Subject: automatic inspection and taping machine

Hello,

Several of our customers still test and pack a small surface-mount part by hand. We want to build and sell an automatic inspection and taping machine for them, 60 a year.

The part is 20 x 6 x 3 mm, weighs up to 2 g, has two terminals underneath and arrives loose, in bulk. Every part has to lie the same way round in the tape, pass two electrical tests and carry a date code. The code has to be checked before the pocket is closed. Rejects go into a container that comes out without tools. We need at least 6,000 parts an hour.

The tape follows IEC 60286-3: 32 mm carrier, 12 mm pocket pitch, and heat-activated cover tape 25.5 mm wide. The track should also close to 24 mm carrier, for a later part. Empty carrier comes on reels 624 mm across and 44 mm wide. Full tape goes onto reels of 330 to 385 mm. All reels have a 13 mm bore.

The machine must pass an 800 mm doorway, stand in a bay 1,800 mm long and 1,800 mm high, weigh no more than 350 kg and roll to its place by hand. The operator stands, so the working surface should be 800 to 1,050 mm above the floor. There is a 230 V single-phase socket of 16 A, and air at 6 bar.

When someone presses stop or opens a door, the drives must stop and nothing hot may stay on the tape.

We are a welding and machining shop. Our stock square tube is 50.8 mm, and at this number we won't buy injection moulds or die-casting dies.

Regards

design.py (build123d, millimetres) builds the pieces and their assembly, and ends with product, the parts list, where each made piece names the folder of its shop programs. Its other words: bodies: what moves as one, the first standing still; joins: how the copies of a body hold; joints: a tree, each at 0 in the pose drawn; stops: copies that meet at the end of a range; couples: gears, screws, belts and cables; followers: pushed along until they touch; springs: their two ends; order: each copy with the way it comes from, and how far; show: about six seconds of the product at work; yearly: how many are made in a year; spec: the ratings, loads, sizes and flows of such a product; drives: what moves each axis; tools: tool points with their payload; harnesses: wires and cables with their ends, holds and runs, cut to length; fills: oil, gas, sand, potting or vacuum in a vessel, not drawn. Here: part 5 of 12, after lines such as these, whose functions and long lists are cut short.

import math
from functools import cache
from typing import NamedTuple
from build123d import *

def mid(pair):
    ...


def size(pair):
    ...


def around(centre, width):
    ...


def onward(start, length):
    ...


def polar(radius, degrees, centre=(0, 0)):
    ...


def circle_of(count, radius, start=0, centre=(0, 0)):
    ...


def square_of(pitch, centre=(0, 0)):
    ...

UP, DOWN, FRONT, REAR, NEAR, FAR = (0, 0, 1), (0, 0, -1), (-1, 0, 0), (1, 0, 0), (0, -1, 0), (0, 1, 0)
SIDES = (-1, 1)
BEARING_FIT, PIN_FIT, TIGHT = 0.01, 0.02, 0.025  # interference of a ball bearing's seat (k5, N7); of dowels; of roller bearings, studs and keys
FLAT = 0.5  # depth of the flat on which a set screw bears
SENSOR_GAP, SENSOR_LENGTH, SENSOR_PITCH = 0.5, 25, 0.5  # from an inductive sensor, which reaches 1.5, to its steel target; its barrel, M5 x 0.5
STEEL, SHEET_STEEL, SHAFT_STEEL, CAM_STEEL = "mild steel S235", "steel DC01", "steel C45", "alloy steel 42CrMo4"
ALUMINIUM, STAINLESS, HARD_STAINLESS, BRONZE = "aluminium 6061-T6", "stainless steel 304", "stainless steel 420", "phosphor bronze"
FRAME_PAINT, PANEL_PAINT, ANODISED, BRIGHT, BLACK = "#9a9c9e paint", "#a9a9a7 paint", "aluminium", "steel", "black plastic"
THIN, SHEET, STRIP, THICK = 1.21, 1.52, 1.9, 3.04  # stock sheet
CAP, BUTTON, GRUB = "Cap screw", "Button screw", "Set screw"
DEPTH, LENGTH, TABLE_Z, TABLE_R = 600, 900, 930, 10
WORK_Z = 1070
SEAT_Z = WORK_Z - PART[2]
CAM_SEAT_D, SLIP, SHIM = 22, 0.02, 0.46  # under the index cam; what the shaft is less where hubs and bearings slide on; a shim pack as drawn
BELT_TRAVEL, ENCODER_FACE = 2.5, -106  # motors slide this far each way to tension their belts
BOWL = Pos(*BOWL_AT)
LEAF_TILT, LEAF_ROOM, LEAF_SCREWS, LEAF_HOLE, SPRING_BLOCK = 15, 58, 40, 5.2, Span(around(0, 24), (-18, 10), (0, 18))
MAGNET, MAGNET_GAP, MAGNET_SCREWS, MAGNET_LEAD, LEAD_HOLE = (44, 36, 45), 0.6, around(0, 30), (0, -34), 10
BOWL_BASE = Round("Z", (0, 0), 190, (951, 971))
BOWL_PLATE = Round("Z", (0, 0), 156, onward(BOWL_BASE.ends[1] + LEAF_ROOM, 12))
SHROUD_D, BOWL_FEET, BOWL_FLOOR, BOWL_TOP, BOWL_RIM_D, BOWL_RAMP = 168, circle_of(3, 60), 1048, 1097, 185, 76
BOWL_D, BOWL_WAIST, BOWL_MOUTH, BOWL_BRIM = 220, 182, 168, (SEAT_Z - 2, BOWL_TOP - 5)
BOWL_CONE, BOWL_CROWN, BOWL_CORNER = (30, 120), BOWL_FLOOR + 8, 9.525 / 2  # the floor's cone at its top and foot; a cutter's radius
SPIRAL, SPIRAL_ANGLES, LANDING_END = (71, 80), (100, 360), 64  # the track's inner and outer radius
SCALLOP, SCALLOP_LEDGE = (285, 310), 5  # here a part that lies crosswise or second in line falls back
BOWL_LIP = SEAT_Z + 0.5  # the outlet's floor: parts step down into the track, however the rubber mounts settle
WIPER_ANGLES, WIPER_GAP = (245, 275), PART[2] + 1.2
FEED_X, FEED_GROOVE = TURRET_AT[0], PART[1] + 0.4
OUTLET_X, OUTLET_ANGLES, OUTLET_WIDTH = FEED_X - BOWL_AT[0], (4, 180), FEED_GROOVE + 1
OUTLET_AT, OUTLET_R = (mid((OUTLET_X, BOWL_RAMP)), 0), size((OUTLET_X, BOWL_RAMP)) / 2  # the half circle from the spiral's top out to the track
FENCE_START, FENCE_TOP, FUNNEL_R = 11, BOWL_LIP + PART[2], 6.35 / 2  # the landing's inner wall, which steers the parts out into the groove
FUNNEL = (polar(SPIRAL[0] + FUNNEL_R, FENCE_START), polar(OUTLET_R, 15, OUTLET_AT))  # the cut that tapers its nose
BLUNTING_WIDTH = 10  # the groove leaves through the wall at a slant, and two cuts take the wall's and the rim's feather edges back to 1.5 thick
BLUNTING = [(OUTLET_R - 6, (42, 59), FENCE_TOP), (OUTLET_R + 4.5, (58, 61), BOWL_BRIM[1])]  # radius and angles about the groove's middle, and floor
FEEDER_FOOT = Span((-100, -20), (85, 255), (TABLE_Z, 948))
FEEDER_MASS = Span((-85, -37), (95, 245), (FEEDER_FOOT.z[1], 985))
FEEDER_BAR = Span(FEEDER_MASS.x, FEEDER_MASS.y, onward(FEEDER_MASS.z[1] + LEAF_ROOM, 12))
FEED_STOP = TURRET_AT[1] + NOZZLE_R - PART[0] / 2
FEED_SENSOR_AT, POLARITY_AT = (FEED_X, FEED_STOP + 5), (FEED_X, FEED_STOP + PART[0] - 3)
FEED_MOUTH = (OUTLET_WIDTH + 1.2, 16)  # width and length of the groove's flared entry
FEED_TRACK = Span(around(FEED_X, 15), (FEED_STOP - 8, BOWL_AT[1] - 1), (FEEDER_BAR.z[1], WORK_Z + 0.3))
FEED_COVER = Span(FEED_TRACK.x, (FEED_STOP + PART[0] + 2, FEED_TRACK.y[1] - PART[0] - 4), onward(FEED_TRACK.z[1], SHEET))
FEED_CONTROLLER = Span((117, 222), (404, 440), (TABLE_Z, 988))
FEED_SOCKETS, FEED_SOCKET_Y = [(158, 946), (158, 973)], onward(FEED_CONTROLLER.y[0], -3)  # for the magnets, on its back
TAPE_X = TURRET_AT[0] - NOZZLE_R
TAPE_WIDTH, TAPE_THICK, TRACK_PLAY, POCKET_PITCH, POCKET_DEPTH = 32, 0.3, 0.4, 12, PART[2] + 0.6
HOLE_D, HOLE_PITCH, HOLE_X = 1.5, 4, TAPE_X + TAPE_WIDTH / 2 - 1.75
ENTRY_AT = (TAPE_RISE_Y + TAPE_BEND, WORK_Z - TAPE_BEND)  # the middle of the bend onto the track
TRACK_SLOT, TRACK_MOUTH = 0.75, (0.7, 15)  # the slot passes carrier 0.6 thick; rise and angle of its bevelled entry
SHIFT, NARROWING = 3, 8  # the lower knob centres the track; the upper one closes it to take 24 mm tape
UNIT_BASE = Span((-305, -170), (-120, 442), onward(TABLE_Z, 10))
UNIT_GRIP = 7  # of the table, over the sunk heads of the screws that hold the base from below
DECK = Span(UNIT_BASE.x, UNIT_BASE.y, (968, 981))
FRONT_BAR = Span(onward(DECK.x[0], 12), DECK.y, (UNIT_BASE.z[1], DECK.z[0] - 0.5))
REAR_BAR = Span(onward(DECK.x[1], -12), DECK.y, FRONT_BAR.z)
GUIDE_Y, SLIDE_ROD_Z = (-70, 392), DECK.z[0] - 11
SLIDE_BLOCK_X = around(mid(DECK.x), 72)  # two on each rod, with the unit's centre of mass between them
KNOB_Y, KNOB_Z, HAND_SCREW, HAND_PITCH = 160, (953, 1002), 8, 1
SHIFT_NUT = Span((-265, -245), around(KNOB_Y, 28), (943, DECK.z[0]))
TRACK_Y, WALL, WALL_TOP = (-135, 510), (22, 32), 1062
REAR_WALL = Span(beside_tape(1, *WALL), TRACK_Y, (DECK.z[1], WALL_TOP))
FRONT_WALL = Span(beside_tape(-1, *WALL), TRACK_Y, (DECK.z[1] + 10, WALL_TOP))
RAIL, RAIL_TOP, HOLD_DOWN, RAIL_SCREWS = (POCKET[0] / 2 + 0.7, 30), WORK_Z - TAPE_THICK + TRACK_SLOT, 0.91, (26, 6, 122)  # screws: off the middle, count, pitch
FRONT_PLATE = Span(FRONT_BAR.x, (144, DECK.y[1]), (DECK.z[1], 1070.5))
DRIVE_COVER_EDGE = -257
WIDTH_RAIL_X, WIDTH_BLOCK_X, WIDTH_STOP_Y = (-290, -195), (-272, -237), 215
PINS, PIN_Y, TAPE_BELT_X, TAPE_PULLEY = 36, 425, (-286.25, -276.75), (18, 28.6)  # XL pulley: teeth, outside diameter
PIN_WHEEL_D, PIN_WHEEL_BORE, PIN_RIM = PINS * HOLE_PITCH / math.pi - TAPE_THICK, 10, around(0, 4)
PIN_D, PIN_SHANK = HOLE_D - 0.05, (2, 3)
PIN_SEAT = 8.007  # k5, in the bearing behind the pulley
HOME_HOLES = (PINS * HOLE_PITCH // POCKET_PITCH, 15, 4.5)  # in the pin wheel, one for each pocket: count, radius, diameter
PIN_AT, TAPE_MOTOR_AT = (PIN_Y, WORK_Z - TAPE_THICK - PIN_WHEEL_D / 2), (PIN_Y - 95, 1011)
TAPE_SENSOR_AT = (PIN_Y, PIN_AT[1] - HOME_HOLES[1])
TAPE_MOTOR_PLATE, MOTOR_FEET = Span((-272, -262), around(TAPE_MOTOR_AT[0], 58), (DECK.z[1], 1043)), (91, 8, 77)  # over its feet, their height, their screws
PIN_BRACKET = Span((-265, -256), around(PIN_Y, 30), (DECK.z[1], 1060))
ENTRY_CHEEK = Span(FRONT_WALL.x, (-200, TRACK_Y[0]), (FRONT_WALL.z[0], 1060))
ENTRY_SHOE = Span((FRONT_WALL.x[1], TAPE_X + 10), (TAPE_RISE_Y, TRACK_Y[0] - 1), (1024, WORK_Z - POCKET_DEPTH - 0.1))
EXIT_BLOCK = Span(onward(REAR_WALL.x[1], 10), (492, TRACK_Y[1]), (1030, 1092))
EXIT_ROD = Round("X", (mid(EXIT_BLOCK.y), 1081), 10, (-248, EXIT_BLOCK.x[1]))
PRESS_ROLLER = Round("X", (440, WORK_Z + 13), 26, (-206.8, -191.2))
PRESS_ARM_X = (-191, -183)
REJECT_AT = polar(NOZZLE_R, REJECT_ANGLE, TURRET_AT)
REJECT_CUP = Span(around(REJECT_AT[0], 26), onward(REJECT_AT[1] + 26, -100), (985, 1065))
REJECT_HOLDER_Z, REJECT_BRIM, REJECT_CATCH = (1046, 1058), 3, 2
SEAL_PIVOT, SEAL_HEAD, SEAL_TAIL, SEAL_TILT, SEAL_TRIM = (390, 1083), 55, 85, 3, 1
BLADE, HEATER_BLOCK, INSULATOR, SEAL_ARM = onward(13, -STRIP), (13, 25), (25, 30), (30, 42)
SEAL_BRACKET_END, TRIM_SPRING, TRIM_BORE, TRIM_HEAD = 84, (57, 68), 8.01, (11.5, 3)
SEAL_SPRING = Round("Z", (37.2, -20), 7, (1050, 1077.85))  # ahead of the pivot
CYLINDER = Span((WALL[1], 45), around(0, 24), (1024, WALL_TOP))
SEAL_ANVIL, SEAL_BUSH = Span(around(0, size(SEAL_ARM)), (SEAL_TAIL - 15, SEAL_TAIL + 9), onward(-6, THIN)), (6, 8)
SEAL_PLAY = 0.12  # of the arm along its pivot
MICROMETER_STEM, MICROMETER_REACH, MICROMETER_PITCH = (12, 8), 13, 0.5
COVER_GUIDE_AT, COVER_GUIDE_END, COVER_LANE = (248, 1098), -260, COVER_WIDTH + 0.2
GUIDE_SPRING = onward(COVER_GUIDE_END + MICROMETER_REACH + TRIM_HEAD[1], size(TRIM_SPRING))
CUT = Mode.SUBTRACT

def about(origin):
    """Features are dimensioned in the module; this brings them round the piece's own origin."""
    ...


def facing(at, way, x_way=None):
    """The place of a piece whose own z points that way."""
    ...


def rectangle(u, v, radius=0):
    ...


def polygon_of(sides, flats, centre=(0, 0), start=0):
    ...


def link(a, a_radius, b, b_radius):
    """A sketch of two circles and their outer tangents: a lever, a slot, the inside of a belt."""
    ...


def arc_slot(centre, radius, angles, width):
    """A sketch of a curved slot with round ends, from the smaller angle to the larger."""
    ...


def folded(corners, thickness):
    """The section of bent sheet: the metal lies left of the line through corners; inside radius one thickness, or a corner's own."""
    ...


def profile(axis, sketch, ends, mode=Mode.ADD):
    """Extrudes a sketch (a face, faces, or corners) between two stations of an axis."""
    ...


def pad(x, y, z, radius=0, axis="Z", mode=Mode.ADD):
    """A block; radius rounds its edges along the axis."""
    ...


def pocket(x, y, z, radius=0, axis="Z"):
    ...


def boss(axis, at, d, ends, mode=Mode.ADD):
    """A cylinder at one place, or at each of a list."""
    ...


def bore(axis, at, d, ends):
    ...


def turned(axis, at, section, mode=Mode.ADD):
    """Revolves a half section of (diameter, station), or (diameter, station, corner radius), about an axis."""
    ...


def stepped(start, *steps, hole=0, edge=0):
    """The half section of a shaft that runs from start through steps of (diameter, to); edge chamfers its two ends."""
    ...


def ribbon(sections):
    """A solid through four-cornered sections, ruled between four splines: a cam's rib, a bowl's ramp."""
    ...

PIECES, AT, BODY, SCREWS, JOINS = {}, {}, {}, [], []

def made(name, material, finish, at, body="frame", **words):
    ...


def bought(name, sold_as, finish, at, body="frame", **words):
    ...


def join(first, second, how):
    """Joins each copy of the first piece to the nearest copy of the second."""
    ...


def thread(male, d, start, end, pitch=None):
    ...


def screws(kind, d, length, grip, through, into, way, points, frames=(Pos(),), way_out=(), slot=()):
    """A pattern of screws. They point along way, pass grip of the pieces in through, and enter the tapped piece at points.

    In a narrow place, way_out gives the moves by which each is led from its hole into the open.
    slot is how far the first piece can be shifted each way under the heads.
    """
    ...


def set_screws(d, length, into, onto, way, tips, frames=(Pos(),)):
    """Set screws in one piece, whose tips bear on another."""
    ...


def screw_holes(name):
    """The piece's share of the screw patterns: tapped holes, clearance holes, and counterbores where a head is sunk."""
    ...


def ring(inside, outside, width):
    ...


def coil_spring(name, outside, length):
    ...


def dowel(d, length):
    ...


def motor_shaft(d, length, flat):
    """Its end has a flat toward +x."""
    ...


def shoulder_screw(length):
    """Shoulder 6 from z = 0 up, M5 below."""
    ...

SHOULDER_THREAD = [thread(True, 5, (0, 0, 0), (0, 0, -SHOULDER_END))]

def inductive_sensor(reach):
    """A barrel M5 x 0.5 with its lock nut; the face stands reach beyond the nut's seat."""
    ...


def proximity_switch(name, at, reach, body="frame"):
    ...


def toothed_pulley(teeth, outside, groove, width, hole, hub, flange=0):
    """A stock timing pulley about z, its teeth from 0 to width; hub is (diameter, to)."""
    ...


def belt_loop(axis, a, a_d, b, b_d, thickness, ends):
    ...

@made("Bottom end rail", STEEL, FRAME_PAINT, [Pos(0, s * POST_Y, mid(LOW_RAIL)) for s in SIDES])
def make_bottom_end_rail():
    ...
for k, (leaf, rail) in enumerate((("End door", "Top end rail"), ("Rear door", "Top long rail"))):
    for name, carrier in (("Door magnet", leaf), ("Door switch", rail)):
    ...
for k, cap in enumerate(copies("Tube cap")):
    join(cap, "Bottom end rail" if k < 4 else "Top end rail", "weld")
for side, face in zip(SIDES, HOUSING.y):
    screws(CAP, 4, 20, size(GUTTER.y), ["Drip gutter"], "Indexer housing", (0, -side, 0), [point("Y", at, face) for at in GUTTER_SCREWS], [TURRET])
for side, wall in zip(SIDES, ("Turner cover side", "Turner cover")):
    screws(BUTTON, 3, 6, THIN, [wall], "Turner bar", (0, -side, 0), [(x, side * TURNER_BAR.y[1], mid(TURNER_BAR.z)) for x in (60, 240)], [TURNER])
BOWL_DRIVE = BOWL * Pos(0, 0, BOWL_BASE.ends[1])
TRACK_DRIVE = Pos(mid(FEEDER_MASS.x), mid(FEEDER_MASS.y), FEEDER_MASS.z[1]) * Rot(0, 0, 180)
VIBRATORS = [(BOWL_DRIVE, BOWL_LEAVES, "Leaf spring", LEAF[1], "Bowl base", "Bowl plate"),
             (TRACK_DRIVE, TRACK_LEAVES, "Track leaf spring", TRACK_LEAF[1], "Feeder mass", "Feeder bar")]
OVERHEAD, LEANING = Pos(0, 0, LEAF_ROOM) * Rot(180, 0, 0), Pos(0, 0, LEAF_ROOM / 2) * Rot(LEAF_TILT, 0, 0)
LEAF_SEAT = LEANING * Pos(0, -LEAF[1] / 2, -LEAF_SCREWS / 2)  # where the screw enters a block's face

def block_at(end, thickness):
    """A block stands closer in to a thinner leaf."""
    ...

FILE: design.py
@bought("Bowl foot", "rubber mount 21 x 21, M6 stud and socket", "grey rubber", [BOWL * Pos(*at, TABLE_Z) for at in BOWL_FEET], grams=18,
        threads=[thread(True, 6, (0, 0, 0), (0, 0, -10))])
def make_bowl_foot():
    with BuildPart() as part:
        turned("Z", (0, 0), stepped(-10, (6, 0), (21, BOWL_BASE.ends[0] - TABLE_Z), edge=0.5))
        screw_holes("Bowl foot")
    return part.part


@made("Bowl base", "cast iron", PANEL_PAINT, BOWL * BOWL_BASE.origin)
def make_bowl_base():
    low, high = BOWL_BASE.ends
    with BuildPart() as part:
        with about(BOWL_BASE.origin):
            turned("Z", (0, 0), stepped(low, (BOWL_BASE.d, high), (SHROUD_D - 2 * THIN - 0.2, high + 4), edge=0.5))
            bore("Z", (0, 0), 157, (high, high + 4))
            bore("Z", MAGNET_LEAD, LEAD_HOLE, BOWL_BASE.ends)
        screw_holes("Bowl base")
    return part.part


@bought("Lead grommet", "cable bushing 10 x 20", BLACK, BOWL * Pos(*MAGNET_LEAD, BOWL_BASE.ends[1]), grams=0.7, material="PA6")
def make_lead_grommet():  # keeps the magnet's lead from chafing on the base
    with BuildPart() as part:
        turned("Z", (0, 0), stepped(-size(BOWL_BASE.ends), (LEAD_HOLE, 0), (LEAD_HOLE + 3, 1.5), hole=LEAD_HOLE - 2, edge=0.4))
    return part.part


@made("Bowl plate", ALUMINIUM, ANODISED, BOWL * BOWL_PLATE.origin)
def make_bowl_plate():
    with BuildPart() as part:
        with about(BOWL_PLATE.origin):
            boss(*BOWL_PLATE)
            bore("Z", BOWL_FEET, 12, BOWL_PLATE.ends)  # the key reaches the feet through these
        screw_holes("Bowl plate")
    return part.part


@made("Bowl shroud", SHEET_STEEL, PANEL_PAINT, BOWL_DRIVE)
def make_bowl_shroud():
    return ring(SHROUD_D - 2 * THIN, SHROUD_D, BOWL_PLATE.ends[1] - BOWL_BASE.ends[1] - 1)


def spiral_height(angle):
    return BOWL_FLOOR + (BOWL_LIP - BOWL_FLOOR) * (angle - SPIRAL_ANGLES[0]) / size(SPIRAL_ANGLES)


def bowl_wall(brim):
    """The bowl's half section, from its seat round the outside and down to the spiral's wall."""
    return stepped(BOWL_PLATE.ends[1], (BOWL_WAIST, BOWL_BRIM[0]), (brim, BOWL_BRIM[1]), (BOWL_RIM_D, BOWL_TOP))[:-1] + [(BOWL_MOUTH, BOWL_TOP), (2 * SPIRAL[1], SEAT_Z + 6)]


@made("Bowl", ALUMINIUM, ANODISED, BOWL * Pos(0, 0, BOWL_PLATE.ends[1]))
def make_bowl():
    seat, (inner, outer) = BOWL_PLATE.ends[1], SPIRAL
    with BuildPart(mode=Mode.PRIVATE) as spiral:
        add(ribbon([[(*polar(r, angle), z) for r, z, _ in rectangle((inner, outer + 4), (spiral_height(angle), seat + 2))]
                    for angle in range(SPIRAL_ANGLES[0] - 10, SPIRAL_ANGLES[1] + 1, 10)]))
        profile("Z", arc_slot((0, 0), outer - SCALLOP_LEDGE - BOWL_CORNER, SCALLOP, 2 * BOWL_CORNER), (seat, BOWL_LIP), CUT)
    with BuildPart(mode=Mode.PRIVATE) as landing:
        turned("Z", (0, 0), rectangle((2 * inner, 2 * outer + 8), (seat + 2, FENCE_TOP)))
        profile("Z", [(0, 0), polar(BOWL_D, 0), polar(BOWL_D, LANDING_END)], (seat, FENCE_TOP), Mode.INTERSECT)
        profile("Z", link(polar(outer - BOWL_CORNER, LANDING_END), BOWL_CORNER, (0, 0), BOWL_CORNER), (seat, FENCE_TOP), CUT)
        profile("Z", arc_slot((0, 0), outer - BOWL_CORNER, (-FENCE_START, FENCE_START), 2 * BOWL_CORNER), (BOWL_LIP, FENCE_TOP), CUT)
        profile("Z", link(FUNNEL[0], FUNNEL_R, FUNNEL[1], FUNNEL_R), (BOWL_LIP, FENCE_TOP), CUT)
    with BuildPart() as part:
        with about(Pos(0, 0, seat)):
            turned("Z", (0, 0), bowl_wall(BOWL_D) + [(2 * outer, BOWL_FLOOR), (BOWL_CONE[1], BOWL_FLOOR), (BOWL_CONE[0], BOWL_CROWN), (0, BOWL_CROWN)])
            add([spiral.part, landing.part])
            profile("Z", arc_slot(OUTLET_AT, OUTLET_R, (110, 180), 13), BOWL_BRIM)  # spout
            fillet(part.edges().filter_by(Axis.Z).sort_by_distance(polar(BOWL_D / 2, 118))[0], 10)
            profile("Z", [(OUTLET_X, 0), (-95, 0), (-95, 46), (-104, 46)], BOWL_BRIM)  # and its web
            pocket(around(OUTLET_X, 27), (-9, 0), BOWL_BRIM, 4)  # the notch clears the track
            profile("Z", arc_slot(OUTLET_AT, OUTLET_R, OUTLET_ANGLES, OUTLET_WIDTH), (BOWL_LIP, BOWL_TOP), CUT)
            for radius, angles, floor in BLUNTING:
                profile("Z", arc_slot(OUTLET_AT, radius, angles, BLUNTING_WIDTH), (floor, BOWL_TOP), CUT)
        screw_holes("Bowl")
    return part.part


@made("Bowl wiper", STAINLESS, "stainless steel", BOWL * Rot(0, 0, WIPER_ANGLES[1]) * Pos(0, 0, BOWL_TOP))
def make_bowl_wiper():  # slants across the spiral, and sweeps a part that stands on edge or rides on another back into the bowl
    blade, heel, toe, shoulder = SPIRAL[0] - 1, -37, 4, -24
    low, high = [spiral_height(angle) + WIPER_GAP - BOWL_TOP for angle in WIPER_ANGLES]
    with BuildPart() as part:
        profile("Y", folded([(blade, -6), (blade, 0), (BOWL_RIM_D / 2, 0)], THIN), (shoulder, toe))
        profile("X", [(heel, low), (toe, high), (toe, -6), (heel, -6, 3)], onward(blade, -THIN))
        screw_holes("Bowl wiper")
    return part.part


@made("Feeder foot", STEEL, "nickel", FEEDER_FOOT.origin)
def make_feeder_foot():
    with BuildPart() as part:
        with about(FEEDER_FOOT.origin):
            pad(*FEEDER_FOOT, 6)
        screw_holes("Feeder foot")
    return part.part


@made("Feeder mass", STEEL, "nickel", FEEDER_MASS.origin)
def make_feeder_mass():
    with BuildPart() as part:
        with about(FEEDER_MASS.origin):
            pad(*FEEDER_MASS)
        screw_holes("Feeder mass")
    return part.part


@made("Feeder bar", ALUMINIUM, ANODISED, FEEDER_BAR.origin)
def make_feeder_bar():
    with BuildPart() as part:
        with about(FEEDER_BAR.origin):
            pad(*FEEDER_BAR)
        screw_holes("Feeder bar")
    return part.part


@made("Feeder side", STAINLESS, "stainless steel", [TRACK_DRIVE * Rot(0, 0, turn) * Pos(size(FEEDER_MASS.x) / 2, 0) for turn in (0, 180)])
def make_feeder_side():
    with BuildPart() as part:
        pad((0, THIN), around(0, size(FEEDER_MASS.y)), (-20, LEAF_ROOM - 2), 2, "X")
        screw_holes("Feeder side")
    return part.part


@made("Feed track", HARD_STAINLESS, "stainless steel", FEED_TRACK.origin)
def make_feed_track():
    entry, depth = FEED_TRACK.y[1], (SEAT_Z, FEED_TRACK.z[1])
    wall = [(FEED_GROOVE / 2, FEED_STOP), (FEED_GROOVE / 2, entry - FEED_MOUTH[1]), (FEED_MOUTH[0] / 2, entry)]
    with BuildPart() as part:
        with about(FEED_TRACK.origin):
            pad(*FEED_TRACK)
            profile("Z", [(FEED_X + half, y) for half, y in wall] + [(FEED_X - half, y) for half, y in wall[::-1]], depth, CUT)
            pocket(around(FEED_X, FEED_GROOVE + 2.6), onward(FEED_STOP, 2.6), depth, 1.2)  # the stop, with its corners relieved
            bore("Z", [FEED_SENSOR_AT, POLARITY_AT], 4, (FEED_TRACK.z[0], SEAT_Z))  # M4
        screw_holes("Feed track")
    return part.part


@bought("Feed sensor", "diffuse photoelectric sensor M4, 24 V", "nickel", Pos(*FEED_SENSOR_AT, FEED_TRACK.z[0]), grams=3,
        threads=[thread(True, 4, (0, 0, 0), (0, 0, 11))])
def make_feed_sensor():  # looks up through the groove's floor at the part that lies against the stop
    with BuildPart() as part:
        boss("Z", (0, 0), 4, around(0, 22))
        profile("Z", polygon_of(6, 7), (-2.4, 0))
    return part.part


@bought("Polarity sensor", "reflective contrast sensor M4, 24 V", "nickel", Pos(*POLARITY_AT, FEED_TRACK.z[0]), grams=3, threads=PIECES["Feed sensor"]["threads"])
def make_polarity_sensor():  # sees whether the part's marked end trails, so that the turner at the next station can put it right
    return make_feed_sensor()


@made("Feed cover", "brass C260", "brass", FEED_COVER.origin)
def make_feed_cover():
    with BuildPart() as part:
        with about(FEED_COVER.origin):
            pad(*FEED_COVER, 1)
            pocket(around(FEED_X, 2), around(mid(FEED_COVER.y), size(FEED_COVER.y) - 30), FEED_COVER.z, 1)  # sight slot
        screw_holes("Feed cover")
    return part.part


@bought("Feeder controller", "vibratory feeder controller 230 V, two output sockets", "grey paint", FEED_CONTROLLER.origin, grams=420)
def make_feeder_controller():
    x, y, z = FEED_CONTROLLER
    with BuildPart() as part:
        with about(FEED_CONTROLLER.origin):
            pad(x, y, z, 2, "Y")
            pad((x[0] + 35, x[1] - 4), onward(y[0], -14), onward(z[0], 2))
            pad((191, 216), onward(y[1], 3), (943, 976), 2, "Y")  # rocker switch
            for at, d, height in (((172, 971), 15, 5), ((172, 949), 18, 6), ((143, 972), 20, 9), ((143, 949), 20, 9)):
                turned("Y", at, stepped(y[1] - 1, (d, y[1] + height), edge=1))  # lamp, fuse and two knobs
            boss("Y", FEED_SOCKETS, 18, FEED_SOCKET_Y)
        screw_holes("Feeder controller")
    return part.part


for middle, leaves, spring, thickness, mass, carrier in VIBRATORS:
    for turn, plate in ((Pos(), mass), (OVERHEAD, carrier)):
        blocks = [block_at(leaf * turn, thickness) for leaf in leaves]
        screws(CAP, 4, 16, 7.5, [plate], "Spring block", UP, [(x, -11, 0) for x in around(0, 15)], blocks)
        screws(CAP, 5, 12, THICK + thickness, ["Leaf clamp", spring], "Spring block", NEAR, [(0, 0, 0)], [block * LEAF_SEAT for block in blocks])
    screws(CAP, 4, 16, 7.5, [mass], "Feeder magnet", UP, [(x, 0, 0) for x in MAGNET_SCREWS], [middle])
    screws(CAP, 4, 16, 7.5 + SHIM, [carrier, "Armature shim"], "Armature", UP, [(x, 0, SHIM) for x in MAGNET_SCREWS], [middle * OVERHEAD])
screws(CAP, 6, 20, 13, ["Bowl base"], "Bowl foot", DOWN, [(*at, BOWL_BASE.ends[0]) for at in BOWL_FEET], [BOWL])
screws(CAP, 8, 16, 6, ["Bowl"], "Bowl plate", DOWN, [(0, 0, BOWL_PLATE.ends[1])], [BOWL])
screws(BUTTON, 3, 8, THIN, ["Bowl wiper"], "Bowl", DOWN, [(*polar(mid((BOWL_MOUTH, BOWL_RIM_D)) / 2, angle), 0) for angle in (-1, -12)], AT["Bowl wiper"])
screws(CAP, 5, 20, 12, ["Feeder foot"], "Top plate", DOWN, [(x, y, TABLE_Z) for x in around(mid(FEEDER_FOOT.x), 66) for y in around(mid(FEEDER_FOOT.y), 130)])
screws(CAP, 6, 20, 10, ["Feeder foot"], "Feeder mass", UP, [(mid(FEEDER_MASS.x), y, FEEDER_MASS.z[0]) for y in around(mid(FEEDER_MASS.y), 50)])
screws(CAP, 4, 12, 6, ["Feeder bar"], "Feed track", UP, [(FEED_X, y, FEED_TRACK.z[0]) for y in (142, 236)])
screws(CAP, 2, 6, SHEET, ["Feed cover"], "Feed track", DOWN, [(x, y, FEED_TRACK.z[1]) for x in around(FEED_X, 10.6) for y in around(mid(FEED_COVER.y), 240)])
screws(BUTTON, 4, 8, THIN, ["Feeder side"], "Feeder mass", FRONT, [(0, y, -12) for y in around(0, 100)], AT["Feeder side"])
screws(BUTTON, 4, 8, 2, ["Feeder controller"], "Top plate", DOWN, [(x, FEED_CONTROLLER.y[0] - 8, TABLE_Z) for x in (173, 210)])
join("Bowl shroud", "Bowl base", "rests")
join("Lead grommet", "Bowl base", "press")


# ======================================================================================================================
# Tape unit: cross slide, track and pin wheel
# ======================================================================================================================

@made("Unit base", ALUMINIUM, ANODISED, UNIT_BASE.origin)
def make_unit_base():
    with BuildPart() as part:
        with about(UNIT_BASE.origin):
            pad(*UNIT_BASE)
            bore("Z", [tuple(at.position)[:2] for at in AT["Shift stop"]], 5 - PIN_FIT, UNIT_BASE.z)
        screw_holes("Unit base")
    return part.part

@made("Front bar", ALUMINIUM, "dark grey paint", FRONT_BAR.origin)
def make_front_bar():
    with BuildPart() as part:
        with about(FRONT_BAR.origin):
            pad(*FRONT_BAR)
            bore("X", [(y, SLIDE_ROD_Z) for y in GUIDE_Y] + [(KNOB_Y, KNOB_Z[0])], 8, FRONT_BAR.x)
        screw_holes("Front bar")
    return part.part


@made("Rear bar", ALUMINIUM, "dark grey paint", REAR_BAR.origin)
def make_rear_bar():
    with BuildPart() as part:
        with about(REAR_BAR.origin):
            pad(*REAR_BAR)
            bore("X", [(y, SLIDE_ROD_Z) for y in GUIDE_Y], 8, REAR_BAR.x)
        screw_holes("Rear bar")
    return part.part


@bought("Slide rod", "hardened shaft 8 x 135", BRIGHT, [facing((DECK.x[0], y, SLIDE_ROD_Z), REAR) for y in GUIDE_Y], grams=53)
def make_slide_rod():
    return dowel(8, size(DECK.x))


@bought("Slide block", "linear ball bushing 8 in block housing", ANODISED, [Pos(x, y, SLIDE_ROD_Z) for y in GUIDE_Y for x in SLIDE_BLOCK_X], "shift", grams=52)
def make_slide_block():
    with BuildPart() as part:
        profile("X", [(-17, 11), (-17, -7), (-9, -7), (-6, -11), (6, -11), (9, -7), (17, -7), (17, 11)], around(0, 30))
        bore("X", (0, 0), 8.04, around(0, 30))
        screw_holes("Slide block")
    return part.part

@made("Shift nut", "brass C360", "brass", Pos(SHIFT_NUT.x[0], KNOB_Y, KNOB_Z[0]), "shift",
      threads=[thread(False, HAND_SCREW, (0, 0, 0), (size(SHIFT_NUT.x), 0, 0), HAND_PITCH)])
def make_shift_nut():
    with BuildPart() as part:
        with about(AT["Shift nut"][0]):
            pad(*SHIFT_NUT)
            bore("X", (KNOB_Y, KNOB_Z[0]), HAND_SCREW, SHIFT_NUT.x)
        screw_holes("Shift nut")
    return part.part


@bought("Shift stop", "ISO2338 5x16", BRIGHT, [Pos(x, KNOB_Y - 9, TABLE_Z + 1) for x in around(mid(SHIFT_NUT.x), size(SHIFT_NUT.x) + 2 * SHIFT + 5)])
def make_shift_stop():
    return dowel(5, 16)


KNOBS = [Pos(DECK.x[0], KNOB_Y, z) for z in KNOB_Z]


@made("Hand screw", "stainless steel 303", "stainless steel", KNOBS, ["shift knob", "width knob"],
      threads=[thread(True, HAND_SCREW, (22, 0, 0), (93, 0, 0), HAND_PITCH)])
def make_hand_screw():
    with BuildPart() as part:
        turned("X", (0, 0), stepped(-24, (HAND_SCREW - 0.04, 12), (14, 17), (6.5, 22), (HAND_SCREW, 93), edge=0.6))
    return part.part


@bought("Star knob", "star knob 40, bore 8", "chrome", KNOBS, ["shift knob", "width knob"], grams=85)
def make_star_knob():
    with BuildPart() as part:
        turned("X", (0, 0), [(0, -51), (38, -51), (41, -49), (41, -33), (31, -33), (31, -24), (20, -24), (20, -0.1), (0, -0.1)])
        bore("X", circle_of(6, 24), 14, (-51, -33))
        bore("X", (0, 0), HAND_SCREW, (-25, 0))
        screw_holes("Star knob")
    return part.part


@made("Deck", ALUMINIUM, ANODISED, DECK.origin, "shift")
def make_deck():
    with BuildPart() as part:
        with about(DECK.origin):
            pad(*DECK)
            bore("Z", [tuple(at.position)[:2] for at in AT["Width stop"]], 5 - PIN_FIT, DECK.z)
        screw_holes("Deck")
    return part.part


@bought("Width stop", "ISO2338 5x24", BRIGHT, [Pos(x, WIDTH_STOP_Y, DECK.z[1] - 9) for x in (FRONT_WALL.x[0] - 2.5, FRONT_WALL.x[1] + NARROWING + 2.5)], "shift")
def make_width_stop():
    return dowel(5, 24)


@made("Rear wall", ALUMINIUM, ANODISED, REAR_WALL.origin, "shift")
def make_rear_wall():
    with BuildPart() as part:
        with about(REAR_WALL.origin):
            pad(*REAR_WALL)
            turned("X", PIN_AT, stepped(REAR_WALL.x[0], (19 - BEARING_FIT, REAR_WALL.x[0] + 5), (15, REAR_WALL.x[1])), CUT)
            bore("X", TAPE_MOTOR_AT, 16, REAR_WALL.x)  # for the motor's cable
            bore("X", TAPE_SENSOR_AT, 5, REAR_WALL.x)  # M5 x 0.5
        screw_holes("Rear wall")
    return part.part


@made("Front wall", ALUMINIUM, ANODISED, FRONT_WALL.origin, "width")
def make_front_wall():
    with BuildPart() as part:
        with about(FRONT_WALL.origin):
            pad(*FRONT_WALL)
            pocket(FRONT_WALL.x, around(TAPE_MOTOR_AT[0], 61 + 2 * BELT_TRAVEL), around(TAPE_MOTOR_AT[1], 61), 5, "X")
            bore("X", PIN_AT, 12, FRONT_WALL.x)
            bore("X", (KNOB_Y, KNOB_Z[1]), 13, FRONT_WALL.x)
        screw_holes("Front wall")
    return part.part


@made("Width nut", "brass C360", "brass", Pos(FRONT_WALL.x[0], KNOB_Y, KNOB_Z[1]), "width",
      threads=[thread(False, HAND_SCREW, (-4, 0, 0), (size(WALL), 0, 0), HAND_PITCH)])
def make_width_nut():
    with BuildPart() as part:
        turned("X", (0, 0), stepped(-4, (17, 0), (13.03, size(WALL)), hole=HAND_SCREW, edge=0.4))
    return part.part


WIDTH_GUIDES = [Pos(mid(WIDTH_BLOCK_X), y, DECK.z[1]) for y in GUIDE_Y]


@bought("Width rail", "miniature linear guide 12, 95 long", BRIGHT, WIDTH_GUIDES, "shift", grams=60)
def make_width_rail():
    ends = [x - mid(WIDTH_BLOCK_X) for x in WIDTH_RAIL_X]
    with BuildPart() as part:
        pad(ends, around(0, 12), (0, 8))
        bore("X", [(y, 5.5) for y in around(0, 12)], 2.4, ends)
        screw_holes("Width rail")
    return part.part


@bought("Width carriage", "miniature linear guide 12, 95 long", BRIGHT, WIDTH_GUIDES, "width", grams=35)
def make_width_carriage():
    ends = around(0, size(WIDTH_BLOCK_X))
    with BuildPart() as part:
        pad(ends, around(0, 27), (3, 13))
        pocket(ends, around(0, 12.1), (0, 8.1))
        boss("X", [(y, 5.5) for y in around(0, 12)], 2.34, ends)
        screw_holes("Width carriage")
    return part.part


@made("Wall bracket", ALUMINIUM, ANODISED, [at * Pos(0, 0, 13) for at in WIDTH_GUIDES], "width")
def make_wall_bracket():
    with BuildPart() as part:
        pad((-14, FRONT_WALL.x[0] - mid(WIDTH_BLOCK_X)), around(0, 29), (0, 14))
        screw_holes("Wall bracket")
    return part.part


TRACK = Pos(TAPE_X, mid(TRACK_Y), WALL_TOP)
TRACK_SIDES = {"Rear": (1, Rot(0, 0, 0), "shift"), "Front": (-1, Rot(0, 0, 180), "width")}  # side, turn, body


def tape_rail():
    """The tape's edge lies on a ledge; the two shoulders make the track of IEC 60286-3."""
    shoulder, ledge, top = (TAPE_WIDTH + TRACK_PLAY) / 2, WORK_Z - TAPE_THICK - WALL_TOP, RAIL_TOP - WALL_TOP
    profile("Y", [(RAIL[0], 0), (RAIL[1], 0), (RAIL[1], top), (shoulder, top), (shoulder, ledge), (RAIL[0], ledge)], around(0, size(TRACK_Y)))


@made("Rear rail", HARD_STAINLESS, "stainless steel", TRACK, "shift")
def make_rear_rail():
    with BuildPart() as part:
        tape_rail()
        pocket((0, HOLE_X - TAPE_X + PIN_RIM[1] + 0.75), around(PIN_Y - mid(TRACK_Y), 44), (0, 10), 2)  # for the pin wheel
        screw_holes("Rear rail")
    return part.part


@made("Front rail", HARD_STAINLESS, "stainless steel", TRACK * Rot(0, 0, 180), "width")
def make_front_rail():
    with BuildPart() as part:
        tape_rail()
        screw_holes("Front rail")
    return part.part


@made("Hold-down strip", STAINLESS, "stainless steel", [TRACK * turn * Pos(RAIL_SCREWS[0], 0, RAIL_TOP - WALL_TOP) for _, turn, _ in TRACK_SIDES.values()],
      ["shift", "width"])
def make_hold_down_strip():
    end, (rise, angle) = size(TRACK_Y) / 2, TRACK_MOUTH
    with BuildPart() as part:
        pad((TAPE_WIDTH / 2 - 1 - RAIL_SCREWS[0], RAIL[1] - RAIL_SCREWS[0]), around(0, size(TRACK_Y)), (0, HOLD_DOWN), 1)
        for side in SIDES:
            profile("X", [(side * end, rise), (side * end, 0), (side * (end - rise / math.tan(math.radians(angle))), 0)], around(0, TAPE_WIDTH), CUT)
        screw_holes("Hold-down strip")
    return part.part


@made("Front plate", ALUMINIUM, "dark grey paint", FRONT_PLATE.origin, "shift")
def make_front_plate():
    with BuildPart() as part:
        with about(FRONT_PLATE.origin):
            pad(FRONT_PLATE.x, FRONT_PLATE.y, (FRONT_PLATE.z[0], FRONT_PLATE.z[1] - SHEET))  # it ends under the cover's bend
            bore("X", (KNOB_Y, KNOB_Z[1]), HAND_SCREW, FRONT_PLATE.x)
        screw_holes("Front plate")
    return part.part


@made("Drive cover", SHEET_STEEL, PANEL_PAINT, FRONT_PLATE.origin, "shift")
def make_drive_cover():
    face, top = FRONT_PLATE.x[0] - SHEET, FRONT_PLATE.z[1] + SHEET
    with BuildPart() as part:
        with about(FRONT_PLATE.origin):
            profile("Y", folded([(DRIVE_COVER_EDGE, top), (face, top), (face, DECK.z[0])], SHEET), FRONT_PLATE.y)
            bore("X", (KNOB_Y, KNOB_Z[1]), 22, onward(face, SHEET))
        screw_holes("Drive cover")
    return part.part


@made("Pin bracket", ALUMINIUM, ANODISED, PIN_BRACKET.origin, "shift")
def make_pin_bracket():  # the pulley overhangs this bearing, so that the belt slips on and off over the shaft's end
    x = PIN_BRACKET.x
    with BuildPart() as part:
        with about(PIN_BRACKET.origin):
            pad(*PIN_BRACKET)
            turned("X", PIN_AT, stepped(x[0], (13, x[1] - 5), (16 - BEARING_FIT, x[1])), CUT)
        screw_holes("Pin bracket")
    return part.part


PIN_AXLE = Pos(HOLE_X, *PIN_AT)


@made("Pin shaft", SHAFT_STEEL, BRIGHT, PIN_AXLE, "pin wheel")
def make_pin_shaft():  # it goes in from the rear, freely up to its two seats, and stops on the front bearing
    shoulder, wall = PIN_BRACKET.x[1], REAR_WALL.x[0]
    with BuildPart() as part, about(Pos(HOLE_X, 0)):
        turned("X", (0, 0), stepped(TAPE_BELT_X[0] - 0.75, (8 - SLIP, shoulder - 6), (PIN_SEAT, shoulder), (PIN_WHEEL_BORE - SLIP, wall - 1),
                                    (10 + BEARING_FIT, wall + 7), edge=0.5))
        for x, radius in ((HOLE_X - 7, 5), (TAPE_BELT_X[1] + 6, 4)):
            pocket(around(x, 7), around(0, 10), (radius - FLAT, 6))
    return part.part


@made("Pin wheel", HARD_STAINLESS, "stainless steel", PIN_AXLE, "pin wheel")
def make_pin_wheel():
    (front, back), (count, radius, d) = PIN_RIM, HOME_HOLES
    with BuildPart() as part:
        turned("X", (0, 0), [(PIN_WHEEL_BORE, -12), (20, -12), (20, front, 1), (PIN_WHEEL_D, front), (PIN_WHEEL_D, back), (PIN_WHEEL_BORE, back)])
        bore("X", circle_of(count, radius), d, PIN_RIM)
        with Locations([Rot(360 * k / PINS, 0, 0) for k in range(PINS)]):
            bore("Z", (0, 0), PIN_SHANK[0], onward(PIN_WHEEL_D / 2, -PIN_SHANK[1] - 0.5))
        screw_holes("Pin wheel")
    return part.part


@made("Sprocket pin", HARD_STAINLESS, "stainless steel", [PIN_AXLE * Rot(360 * k / PINS, 0, 0) * Pos(0, 0, PIN_WHEEL_D / 2) for k in range(PINS)], "pin wheel")
def make_sprocket_pin():  # its root fills the 1.5 hole of IEC 60286-3 within 0.05
    d, length = PIN_SHANK[0] + PIN_FIT, PIN_SHANK[1]
    with BuildPart() as part:
        turned("Z", (0, 0), [(0, -length), (d, -length), (d, -0.2), (PIN_D, -0.2), (PIN_D, TAPE_THICK), (0.7, 1.2), (0, 1.2)])
    return part.part


@bought("Pin bearing inner", "BEARING 6800", BRIGHT, facing((REAR_WALL.x[0], *PIN_AT), REAR), "pin wheel")
def make_pin_bearing_inner():
    return ring(10, 12.9, 5)


@bought("Pin bearing outer", "BEARING 6800", BRIGHT, AT["Pin bearing inner"], "shift")
def make_pin_bearing_outer():
    return ring(13, 19, 5)


@bought("Pulley bearing inner", "BEARING 688", BRIGHT, facing((PIN_BRACKET.x[1], *PIN_AT), FRONT), "pin wheel")
def make_pulley_bearing_inner():
    return ring(8, 10.6, 5)


@bought("Pulley bearing outer", "BEARING 688", BRIGHT, AT["Pulley bearing inner"], "shift")
def make_pulley_bearing_outer():
    return ring(10.7, 16, 5)


TAPE_SENSOR_REACH = REAR_WALL.x[1] - HOLE_X - PIN_RIM[1] - SENSOR_GAP


@proximity_switch("Tape sensor", facing((REAR_WALL.x[1], *TAPE_SENSOR_AT), FRONT), TAPE_SENSOR_REACH, "shift")
def make_tape_sensor():  # sees a hole of the pin wheel whenever a pocket stands under the loading nozzle
    return inductive_sensor(TAPE_SENSOR_REACH)


@made("Tape motor plate", ALUMINIUM, ANODISED, TAPE_MOTOR_PLATE.origin, "shift")
def make_tape_motor_plate():  # it slides on its slotted feet to tension the belt
    x, y, z = TAPE_MOTOR_PLATE
    feet, step = around(mid(y), MOTOR_FEET[0]), z[0] + MOTOR_FEET[1]
    with BuildPart() as part:
        with about(TAPE_MOTOR_PLATE.origin):
            profile("X", [(feet[0], z[0]), (feet[1], z[0]), (feet[1], step), (y[1], step, 3), (y[1], z[1]), (y[0], z[1]), (y[0], step, 3), (feet[0], step)], x)
            bore("X", TAPE_MOTOR_AT, 38.2, TAPE_MOTOR_PLATE.x)  # NEMA 23 pilot
        screw_holes("Tape motor plate")
    return part.part


TAPE_MOTOR = facing((TAPE_MOTOR_PLATE.x[1], *TAPE_MOTOR_AT), FRONT, UP)


@bought("Tape motor case", "stepper motor NEMA 23, 1.2 N m, 3 A", "black paint", TAPE_MOTOR, "shift", grams=690)
def make_tape_motor_case():
    with BuildPart() as part:
        pad(around(0, 56.4), around(0, 56.4), (-56, 0), 4)
        for x, y in square_of(56.4):
            pocket(around(x, 19), around(y, 19), (-56, -5), 4.5)
        boss("Z", (0, 0), 38.1, (0, 1.6))
        bore("Z", (0, 0), 6.41, (-40, 1.6))
        screw_holes("Tape motor case")
    return part.part


@bought("Tape motor shaft", "stepper motor NEMA 23, 1.2 N m, 3 A", BRIGHT, TAPE_MOTOR * Pos(0, 0, -40), "tape motor", grams=15)
def make_tape_motor_shaft():
    return motor_shaft(6.35, 62, 20)


@bought("Pin pulley", "timing pulley XL, 18 teeth, bore 8", ANODISED, facing((TAPE_BELT_X[0] - 0.75, *PIN_AT), REAR, UP), "pin wheel", grams=25)
def make_pin_pulley():
    with BuildPart() as part:
        add(toothed_pulley(*TAPE_PULLEY, 2.4, 11, 8, (22, 21), 34))
        screw_holes("Pin pulley")
    return part.part


@bought("Tape motor pulley", "timing pulley XL, 18 teeth, bore 6.35", ANODISED, facing((TAPE_BELT_X[0] - 0.75, *TAPE_MOTOR_AT), REAR, UP), "tape motor", grams=28)
def make_tape_motor_pulley():
    with BuildPart() as part:
        add(toothed_pulley(*TAPE_PULLEY, 2.4, 11, 6.35, (22, 21), 34))
        screw_holes("Tape motor pulley")
    return part.part


@bought("Tape belt", "timing belt 116 XL 037", "black rubber", Pos(TAPE_BELT_X[0], *PIN_AT), "shift", grams=5, material="rubber CR")
def make_tape_belt():
    with BuildPart() as part, about(AT["Tape belt"][0]):
        belt_loop("X", PIN_AT, TAPE_PULLEY[1], TAPE_MOTOR_AT, TAPE_PULLEY[1], 1, TAPE_BELT_X)
    return part.part


@made("Entry cheek", ALUMINIUM, "dark grey paint", ENTRY_CHEEK.origin, "width")
def make_entry_cheek():
    x, y, z = ENTRY_CHEEK
    with BuildPart() as part:
        with about(ENTRY_CHEEK.origin):
            profile("X", [(y[1], z[0]), (y[1], z[1]), (y[0], z[1], 16), (y[0], z[0], 16)], x)
        screw_holes("Entry cheek")
    return part.part


@made("Entry shoe", ALUMINIUM, ANODISED, ENTRY_SHOE.origin, "width")
def make_entry_shoe():  # the pockets slide over it, so that the carrier comes onto the track at R60
    x, (_, end), (low, top) = ENTRY_SHOE
    with BuildPart() as part:
        with about(ENTRY_SHOE.origin):
            profile("X", link(ENTRY_AT, top - ENTRY_AT[1], (end, ENTRY_AT[1]), top - ENTRY_AT[1]), x)
            pad(*ENTRY_SHOE[:2], (low, top + 1), mode=Mode.INTERSECT)
        screw_holes("Entry shoe")
    return part.part


@made("Exit block", ALUMINIUM, ANODISED, EXIT_BLOCK.origin, "shift")
def make_exit_block():
    with BuildPart() as part:
        with about(EXIT_BLOCK.origin):
            pad(*EXIT_BLOCK)
            bore(*EXIT_ROD)
        screw_holes("Exit block")
    return part.part


@bought("Exit rod", "hardened shaft 10 x 88", BRIGHT, facing(EXIT_ROD.origin.position, REAR), "shift", grams=54)
def make_exit_rod():
    return dowel(EXIT_ROD.d, size(EXIT_ROD.ends))


@made("Press arm", ALUMINIUM, ANODISED, Pos(PRESS_ARM_X[0], *EXIT_ROD.at), "shift")
def make_press_arm():
    with BuildPart() as part:
        with about(AT["Press arm"][0]):
            profile("X", link((EXIT_ROD.at[0] + 3, EXIT_ROD.at[1]), 8.5, PRESS_ROLLER.at, 6), PRESS_ARM_X)
            bore(*EXIT_ROD)
            bore("X", PRESS_ROLLER.at, 5, PRESS_ARM_X)
        screw_holes("Press arm")
    return part.part


@made("Press roller", "acetal (POM)", BLACK, PRESS_ROLLER.origin, "press roller")
def make_press_roller():  # keeps the tape down on the pins
    with BuildPart() as part:
        turned("X", (0, 0), stepped(0, (PRESS_ROLLER.d, size(PRESS_ROLLER.ends)), hole=6.1, edge=0.5))
    return part.part


@bought("Press roller screw", "shoulder screw 6 x 16, M5", "blackened steel", facing((PRESS_ARM_X[0], *PRESS_ROLLER.at), FRONT), "shift",
        grams=7, threads=SHOULDER_THREAD)
def make_press_roller_screw():
    return shoulder_screw(16)


@made("Reject holder", ALUMINIUM, ANODISED, Pos(*REJECT_AT, REJECT_HOLDER_Z[0]), "shift")
def make_reject_holder():  # a fork: the cup is raised over the lips at its tips and drawn out toward the near end
    (low, seat), (tips, root) = REJECT_HOLDER_Z, around(mid(REJECT_CUP.y), size(REJECT_CUP.y) + 16)
    (front, rear), (wall, back), end = around(REJECT_AT[0], size(REJECT_CUP.x) + 10), onward(REAR_WALL.x[1], 10), TRACK_Y[0] + 34
    with BuildPart() as part:
        with about(AT["Reject holder"][0]):
            profile("Z", [(front, tips), (rear, tips), (rear, root, 3), (back, root, 5), (back, end), (wall, end), (wall, root, 5), (front, root, 3)],
                    (low, seat + REJECT_CATCH))
            pocket(around(REJECT_AT[0], size(REJECT_CUP.x) + 0.8), (tips - 5, REJECT_CUP.y[1] + 0.4), (low, seat + REJECT_CATCH), 5)
            pocket((front, rear), around(mid(REJECT_CUP.y), size(REJECT_CUP.y) + 0.8), onward(seat, REJECT_CATCH))
        screw_holes("Reject holder")
    return part.part


@made("Reject cup", "PA12", "grey plastic", REJECT_CUP.origin, "shift")
def make_reject_cup():  # 160 cm3; the controller counts the rejects, and calls the operator at 150
    x, y, (low, high) = REJECT_CUP
    with BuildPart() as part, about(REJECT_CUP.origin):
        pad(*REJECT_CUP, 5)
        pad(around(mid(x), size(x) + 2 * REJECT_BRIM), y, (REJECT_HOLDER_Z[1], high), 3)
        pocket(around(mid(x), size(x) - 4), around(mid(y), size(y) - 4), (low + 2, high), 3)
        profile("Y", [(x[0] + 2, high - 5), (x[1] - 2, high - 5), (x[1] + 1.5, high), (x[0] - 1.5, high)], around(mid(y), size(y) - 10), CUT)
    return part.part


screws(CAP, 5, 16, UNIT_GRIP, ["Top plate"], "Unit base", UP, [(x, y, TABLE_Z) for x in around(mid(DECK.x), 86) for y in (-100, 120, 350)],
       way_out=[(0, 0, -40), (-160, 0, 0)])
for name, bar in (("Front bar", FRONT_BAR), ("Rear bar", REAR_BAR)):
    screws(CAP, 5, 12, 4.5, ["Unit base"], name, UP, [(mid(bar.x), y, bar.z[0]) for y in (-100, 130, 420)])
screws(CAP, 4, 16, 8, ["Deck"], "Slide block", DOWN, [(x, y, 11) for x in around(0, 18) for y in around(0, 24)], AT["Slide block"])
screws(CAP, 4, 16, 8, ["Deck"], "Shift nut", DOWN, [(mid(SHIFT_NUT.x), y, DECK.z[0]) for y in around(KNOB_Y, 18)])
for name, wall, places in (("Rear wall", REAR_WALL, (-100, 70, 210, 420)), ("Front plate", FRONT_PLATE, (185, 300, 425)),
                           ("Pin bracket", PIN_BRACKET, around(PIN_Y, 18))):
    screws(CAP, 4, 16, 8, ["Deck"], name, UP, [(mid(wall.x), y, DECK.z[1]) for y in places])
screws(CAP, 4, 16, MOTOR_FEET[1], ["Tape motor plate"], "Deck", DOWN, [(mid(TAPE_MOTOR_PLATE.x), y, DECK.z[1]) for y in around(TAPE_MOTOR_AT[0], MOTOR_FEET[2])],
       slot=(0, BELT_TRAVEL, 0))
screws(CAP, 3, 10, 4, ["Width rail"], "Deck", DOWN, [(WIDTH_RAIL_X[0] + x, y, DECK.z[1]) for y in GUIDE_Y for x in (10, 60, 85)])
screws(CAP, 3, 10, 6.5, ["Wall bracket"], "Width carriage", DOWN, [(x, y, 13) for x in around(0, 15) for y in around(0, 20)], WIDTH_GUIDES)
screws(CAP, 4, 12, 5, ["Front wall"], "Wall bracket", FRONT, [(FRONT_WALL.x[0], y + dy, DECK.z[1] + 20) for y in GUIDE_Y for dy in around(0, 16)],
       way_out=[(20, 0, 0), (0, 0, 150)])
for name, (_, turn, _) in TRACK_SIDES.items():
    across, count, pitch = RAIL_SCREWS
    screws(BUTTON, 3, 16, RAIL_TOP + HOLD_DOWN - WALL_TOP, ["Hold-down strip", f"{name} rail"], f"{name} wall", DOWN,
           [(across, pitch * (k - (count - 1) / 2), 0) for k in range(count)], [TRACK * turn])
screws(CAP, 4, 12, 5, ["Tape motor case"], "Tape motor plate", UP, [(*at, 0) for at in square_of(47.14)], [TAPE_MOTOR])
screws(BUTTON, 4, 8, SHEET, ["Drive cover"], "Front plate", REAR, [(FRONT_PLATE.x[0], y, 1000) for y in (195, 418)])
screws(CAP, 4, 35, 27, ["Entry cheek"], "Front wall", FAR, [(mid(FRONT_WALL.x), TRACK_Y[0], z) for z in (1008, 1028)])
screws(CAP, 4, 12, 5, ["Entry cheek"], "Entry shoe", REAR, [(ENTRY_SHOE.x[0], y, 1043) for y in (-182, -150)])
screws(CAP, 4, 12, 5, ["Exit block"], "Rear wall", FRONT, [(REAR_WALL.x[1], EXIT_ROD.at[0], z) for z in (1036, 1048)])
screws(CAP, 4, 12, 5, ["Reject holder"], "Rear wall", FRONT, [(REAR_WALL.x[1], TRACK_Y[0] + y, mid(REJECT_HOLDER_Z)) for y in (8, 27)],
       way_out=[(20, 0, 0), (0, 0, 150)])
set_screws(4, 6, "Front bar", "Slide rod", DOWN, [(mid(FRONT_BAR.x), y, SLIDE_ROD_Z + 4) for y in GUIDE_Y])
set_screws(4, 6, "Star knob", "Hand screw", NEAR, [(-14, (HAND_SCREW - 0.04) / 2, 0)], KNOBS)
set_screws(4, 5, "Pin wheel", "Pin shaft", DOWN, [(-7, 0, 5 - FLAT)], AT["Pin wheel"])
set_screws(4, 6, "Pin pulley", "Pin shaft", FRONT, [(4 - FLAT, 0, 16.5)], AT["Pin pulley"])
set_screws(4, 6, "Tape motor pulley", "Tape motor shaft", FRONT, [(3.175 - FLAT, 0, 16.5)], AT["Tape motor pulley"])
set_screws(4, 6, "Exit block", "Exit rod", DOWN, [(mid(EXIT_BLOCK.x), EXIT_ROD.at[0], EXIT_ROD.at[1] + EXIT_ROD.d / 2)])
set_screws(4, 6, "Press arm", "Exit rod", NEAR, [(size(PRESS_ARM_X) / 2, EXIT_ROD.d / 2, 0)], AT["Press arm"])
for pair in [("Shift stop", "Unit base"), ("Width stop", "Deck"), ("Width nut", "Front wall"), ("Pin bearing inner", "Pin shaft"),
             ("Pin bearing outer", "Rear wall"), ("Pulley bearing inner", "Pin shaft"), ("Pulley bearing outer", "Pin bracket"), ("Sprocket pin", "Pin wheel")]:
    join(*pair, "press")
join("Reject cup", "Reject holder", "rests")


# ======================================================================================================================
# Sealer: on each wall a cylinder tips an arm, whose heated blade stamps the cover tape on; a micrometer trims its line
# ======================================================================================================================

SEAL_AXIS = Pos(TAPE_X, *SEAL_PIVOT)
SEAL_MOUNTS = [SEAL_AXIS * turn for _, turn, _ in TRACK_SIDES.values()]
SEAL_HEADS = [SEAL_AXIS * Rot(-SEAL_TILT, 0, 0) * Pos(0, -SEAL_HEAD) * turn for _, turn, _ in TRACK_SIDES.values()]
SEAL_CYLINDERS = [Pos(TAPE_X, SEAL_PIVOT[0] + SEAL_TAIL) * turn * CYLINDER.origin for _, turn, _ in TRACK_SIDES.values()]
WALLS, SEALS = ["shift", "width"], ["rear seal", "front seal"]
HEATER_Z, HEATER_TOP, PROBE_Y, CUT_OUT_Y = 13, 23, -10, 15
CLIP_Y, CLIP_BORE, CLIP_BAND = 25, 9.2, 1.6
CLIP_LOOP = (-10, CLIP_BORE / 2 + CLIP_BAND)


@made("Seal bracket", ALUMINIUM, ANODISED, [at * Pos(WALL[1], 0) for at in SEAL_MOUNTS], WALLS)
def make_seal_bracket():
    top, cheek = WALL_TOP - SEAL_PIVOT[1], SEAL_ARM[1] + SEAL_TRIM + 0.5
    with BuildPart() as part:
        with about(Pos(WALL[1], 0)):
            pad((WALL[1], 53), around(0, 52), (top - 22, top))
            profile("Y", [(cheek, top), (53, top), (53, -9, 6.5), (SEAL_BRACKET_END, -9), (SEAL_BRACKET_END, 11), (cheek, 11)], around(0, 20))
            turned("X", (0, 0), stepped(cheek, (TRIM_BORE, TRIM_SPRING[0]), (MICROMETER_STEM[0], SEAL_BRACKET_END)), CUT)
            bore("Z", [(SEAL_SPRING.at[0], side * SEAL_SPRING.at[1]) for side in SIDES], SEAL_SPRING.d + 0.5, (SEAL_SPRING.ends[0] - SEAL_PIVOT[1], top))
        screw_holes("Seal bracket")
    return part.part


@made("Seal pivot", HARD_STAINLESS, "stainless steel", [at * Pos(SEAL_ARM[1], 0) for at in SEAL_MOUNTS], ["rear trim", "front trim"])
def make_seal_pivot():
    groove = onward(SEAL_ARM[0] - SEAL_PLAY, -0.75)
    with BuildPart() as part, about(Pos(SEAL_ARM[1], 0)):
        turned("X", (0, 0), stepped(groove[0] - 1.5, (5.98, groove[0]), (5, groove[1]), (5.98, SEAL_ARM[1]), (7.98, TRIM_SPRING[1]),
                                    (TRIM_HEAD[0], SEAL_BRACKET_END - MICROMETER_REACH), edge=0.3))
    return part.part


@bought("Seal pivot clip", "DIN6799 5", "blackened steel", [at * facing((SEAL_ARM[0] - SEAL_PLAY, 0, 0), FRONT, DOWN) for at in SEAL_MOUNTS], ["rear trim", "front trim"])
def make_seal_pivot_clip():
    with BuildPart() as part:
        add(ring(5, 11, 0.7))
        pocket((0, 6), around(0, 4.1), (0, 0.7))
    return part.part


@made("Trim spring", "spring steel", BRIGHT, [at * facing((TRIM_SPRING[0], 0, 0), REAR) for at in SEAL_MOUNTS] + [facing((GUIDE_SPRING[1], *COVER_GUIDE_AT), FRONT)],
      WALLS + ["width"])
def make_trim_spring():  # holds a seal pivot or the guide rod to its micrometer with 36 to 48 N
    return coil_spring("Trim spring", 11.2, size(TRIM_SPRING))


@made("Seal arm", ALUMINIUM, ANODISED, [SEAL_AXIS * Rot(-SEAL_TILT, 0, 0) * Pos(side * mid(SEAL_ARM), 0) for side, _, _ in TRACK_SIDES.values()], SEALS)
def make_seal_arm():
    across = around(0, size(SEAL_ARM))
    with BuildPart() as part:
        profile("X", [(SEAL_TAIL + 9, -6), (SEAL_TAIL + 9, 3), (CLIP_Y + 7, 6), (-SEAL_HEAD + 30, 6, 8), (-SEAL_HEAD + 24, 12), (-SEAL_HEAD - 25, 12),
                      (-SEAL_HEAD - 25, -6)], across)
        pocket(*SEAL_ANVIL)
        bore("X", (0, 0), SEAL_BUSH[1] - PIN_FIT, across)
        screw_holes("Seal arm")
    return part.part


@bought("Seal bush", "oiled bronze bush 6 x 8 x 12", "bronze", [at * facing((-size(SEAL_ARM) / 2, 0, 0), REAR) for at in AT["Seal arm"]], SEALS, grams=2)
def make_seal_bush():
    return ring(*SEAL_BUSH, size(SEAL_ARM))


@made("Seal anvil", "spring steel", "blackened steel", [at * SEAL_ANVIL.origin for at in AT["Seal arm"]], SEALS)
def make_seal_anvil():  # the hard face that the cylinder's rod pushes on
    with BuildPart() as part:
        with about(SEAL_ANVIL.origin):
            pad(*SEAL_ANVIL, 1)
        screw_holes("Seal anvil")
    return part.part
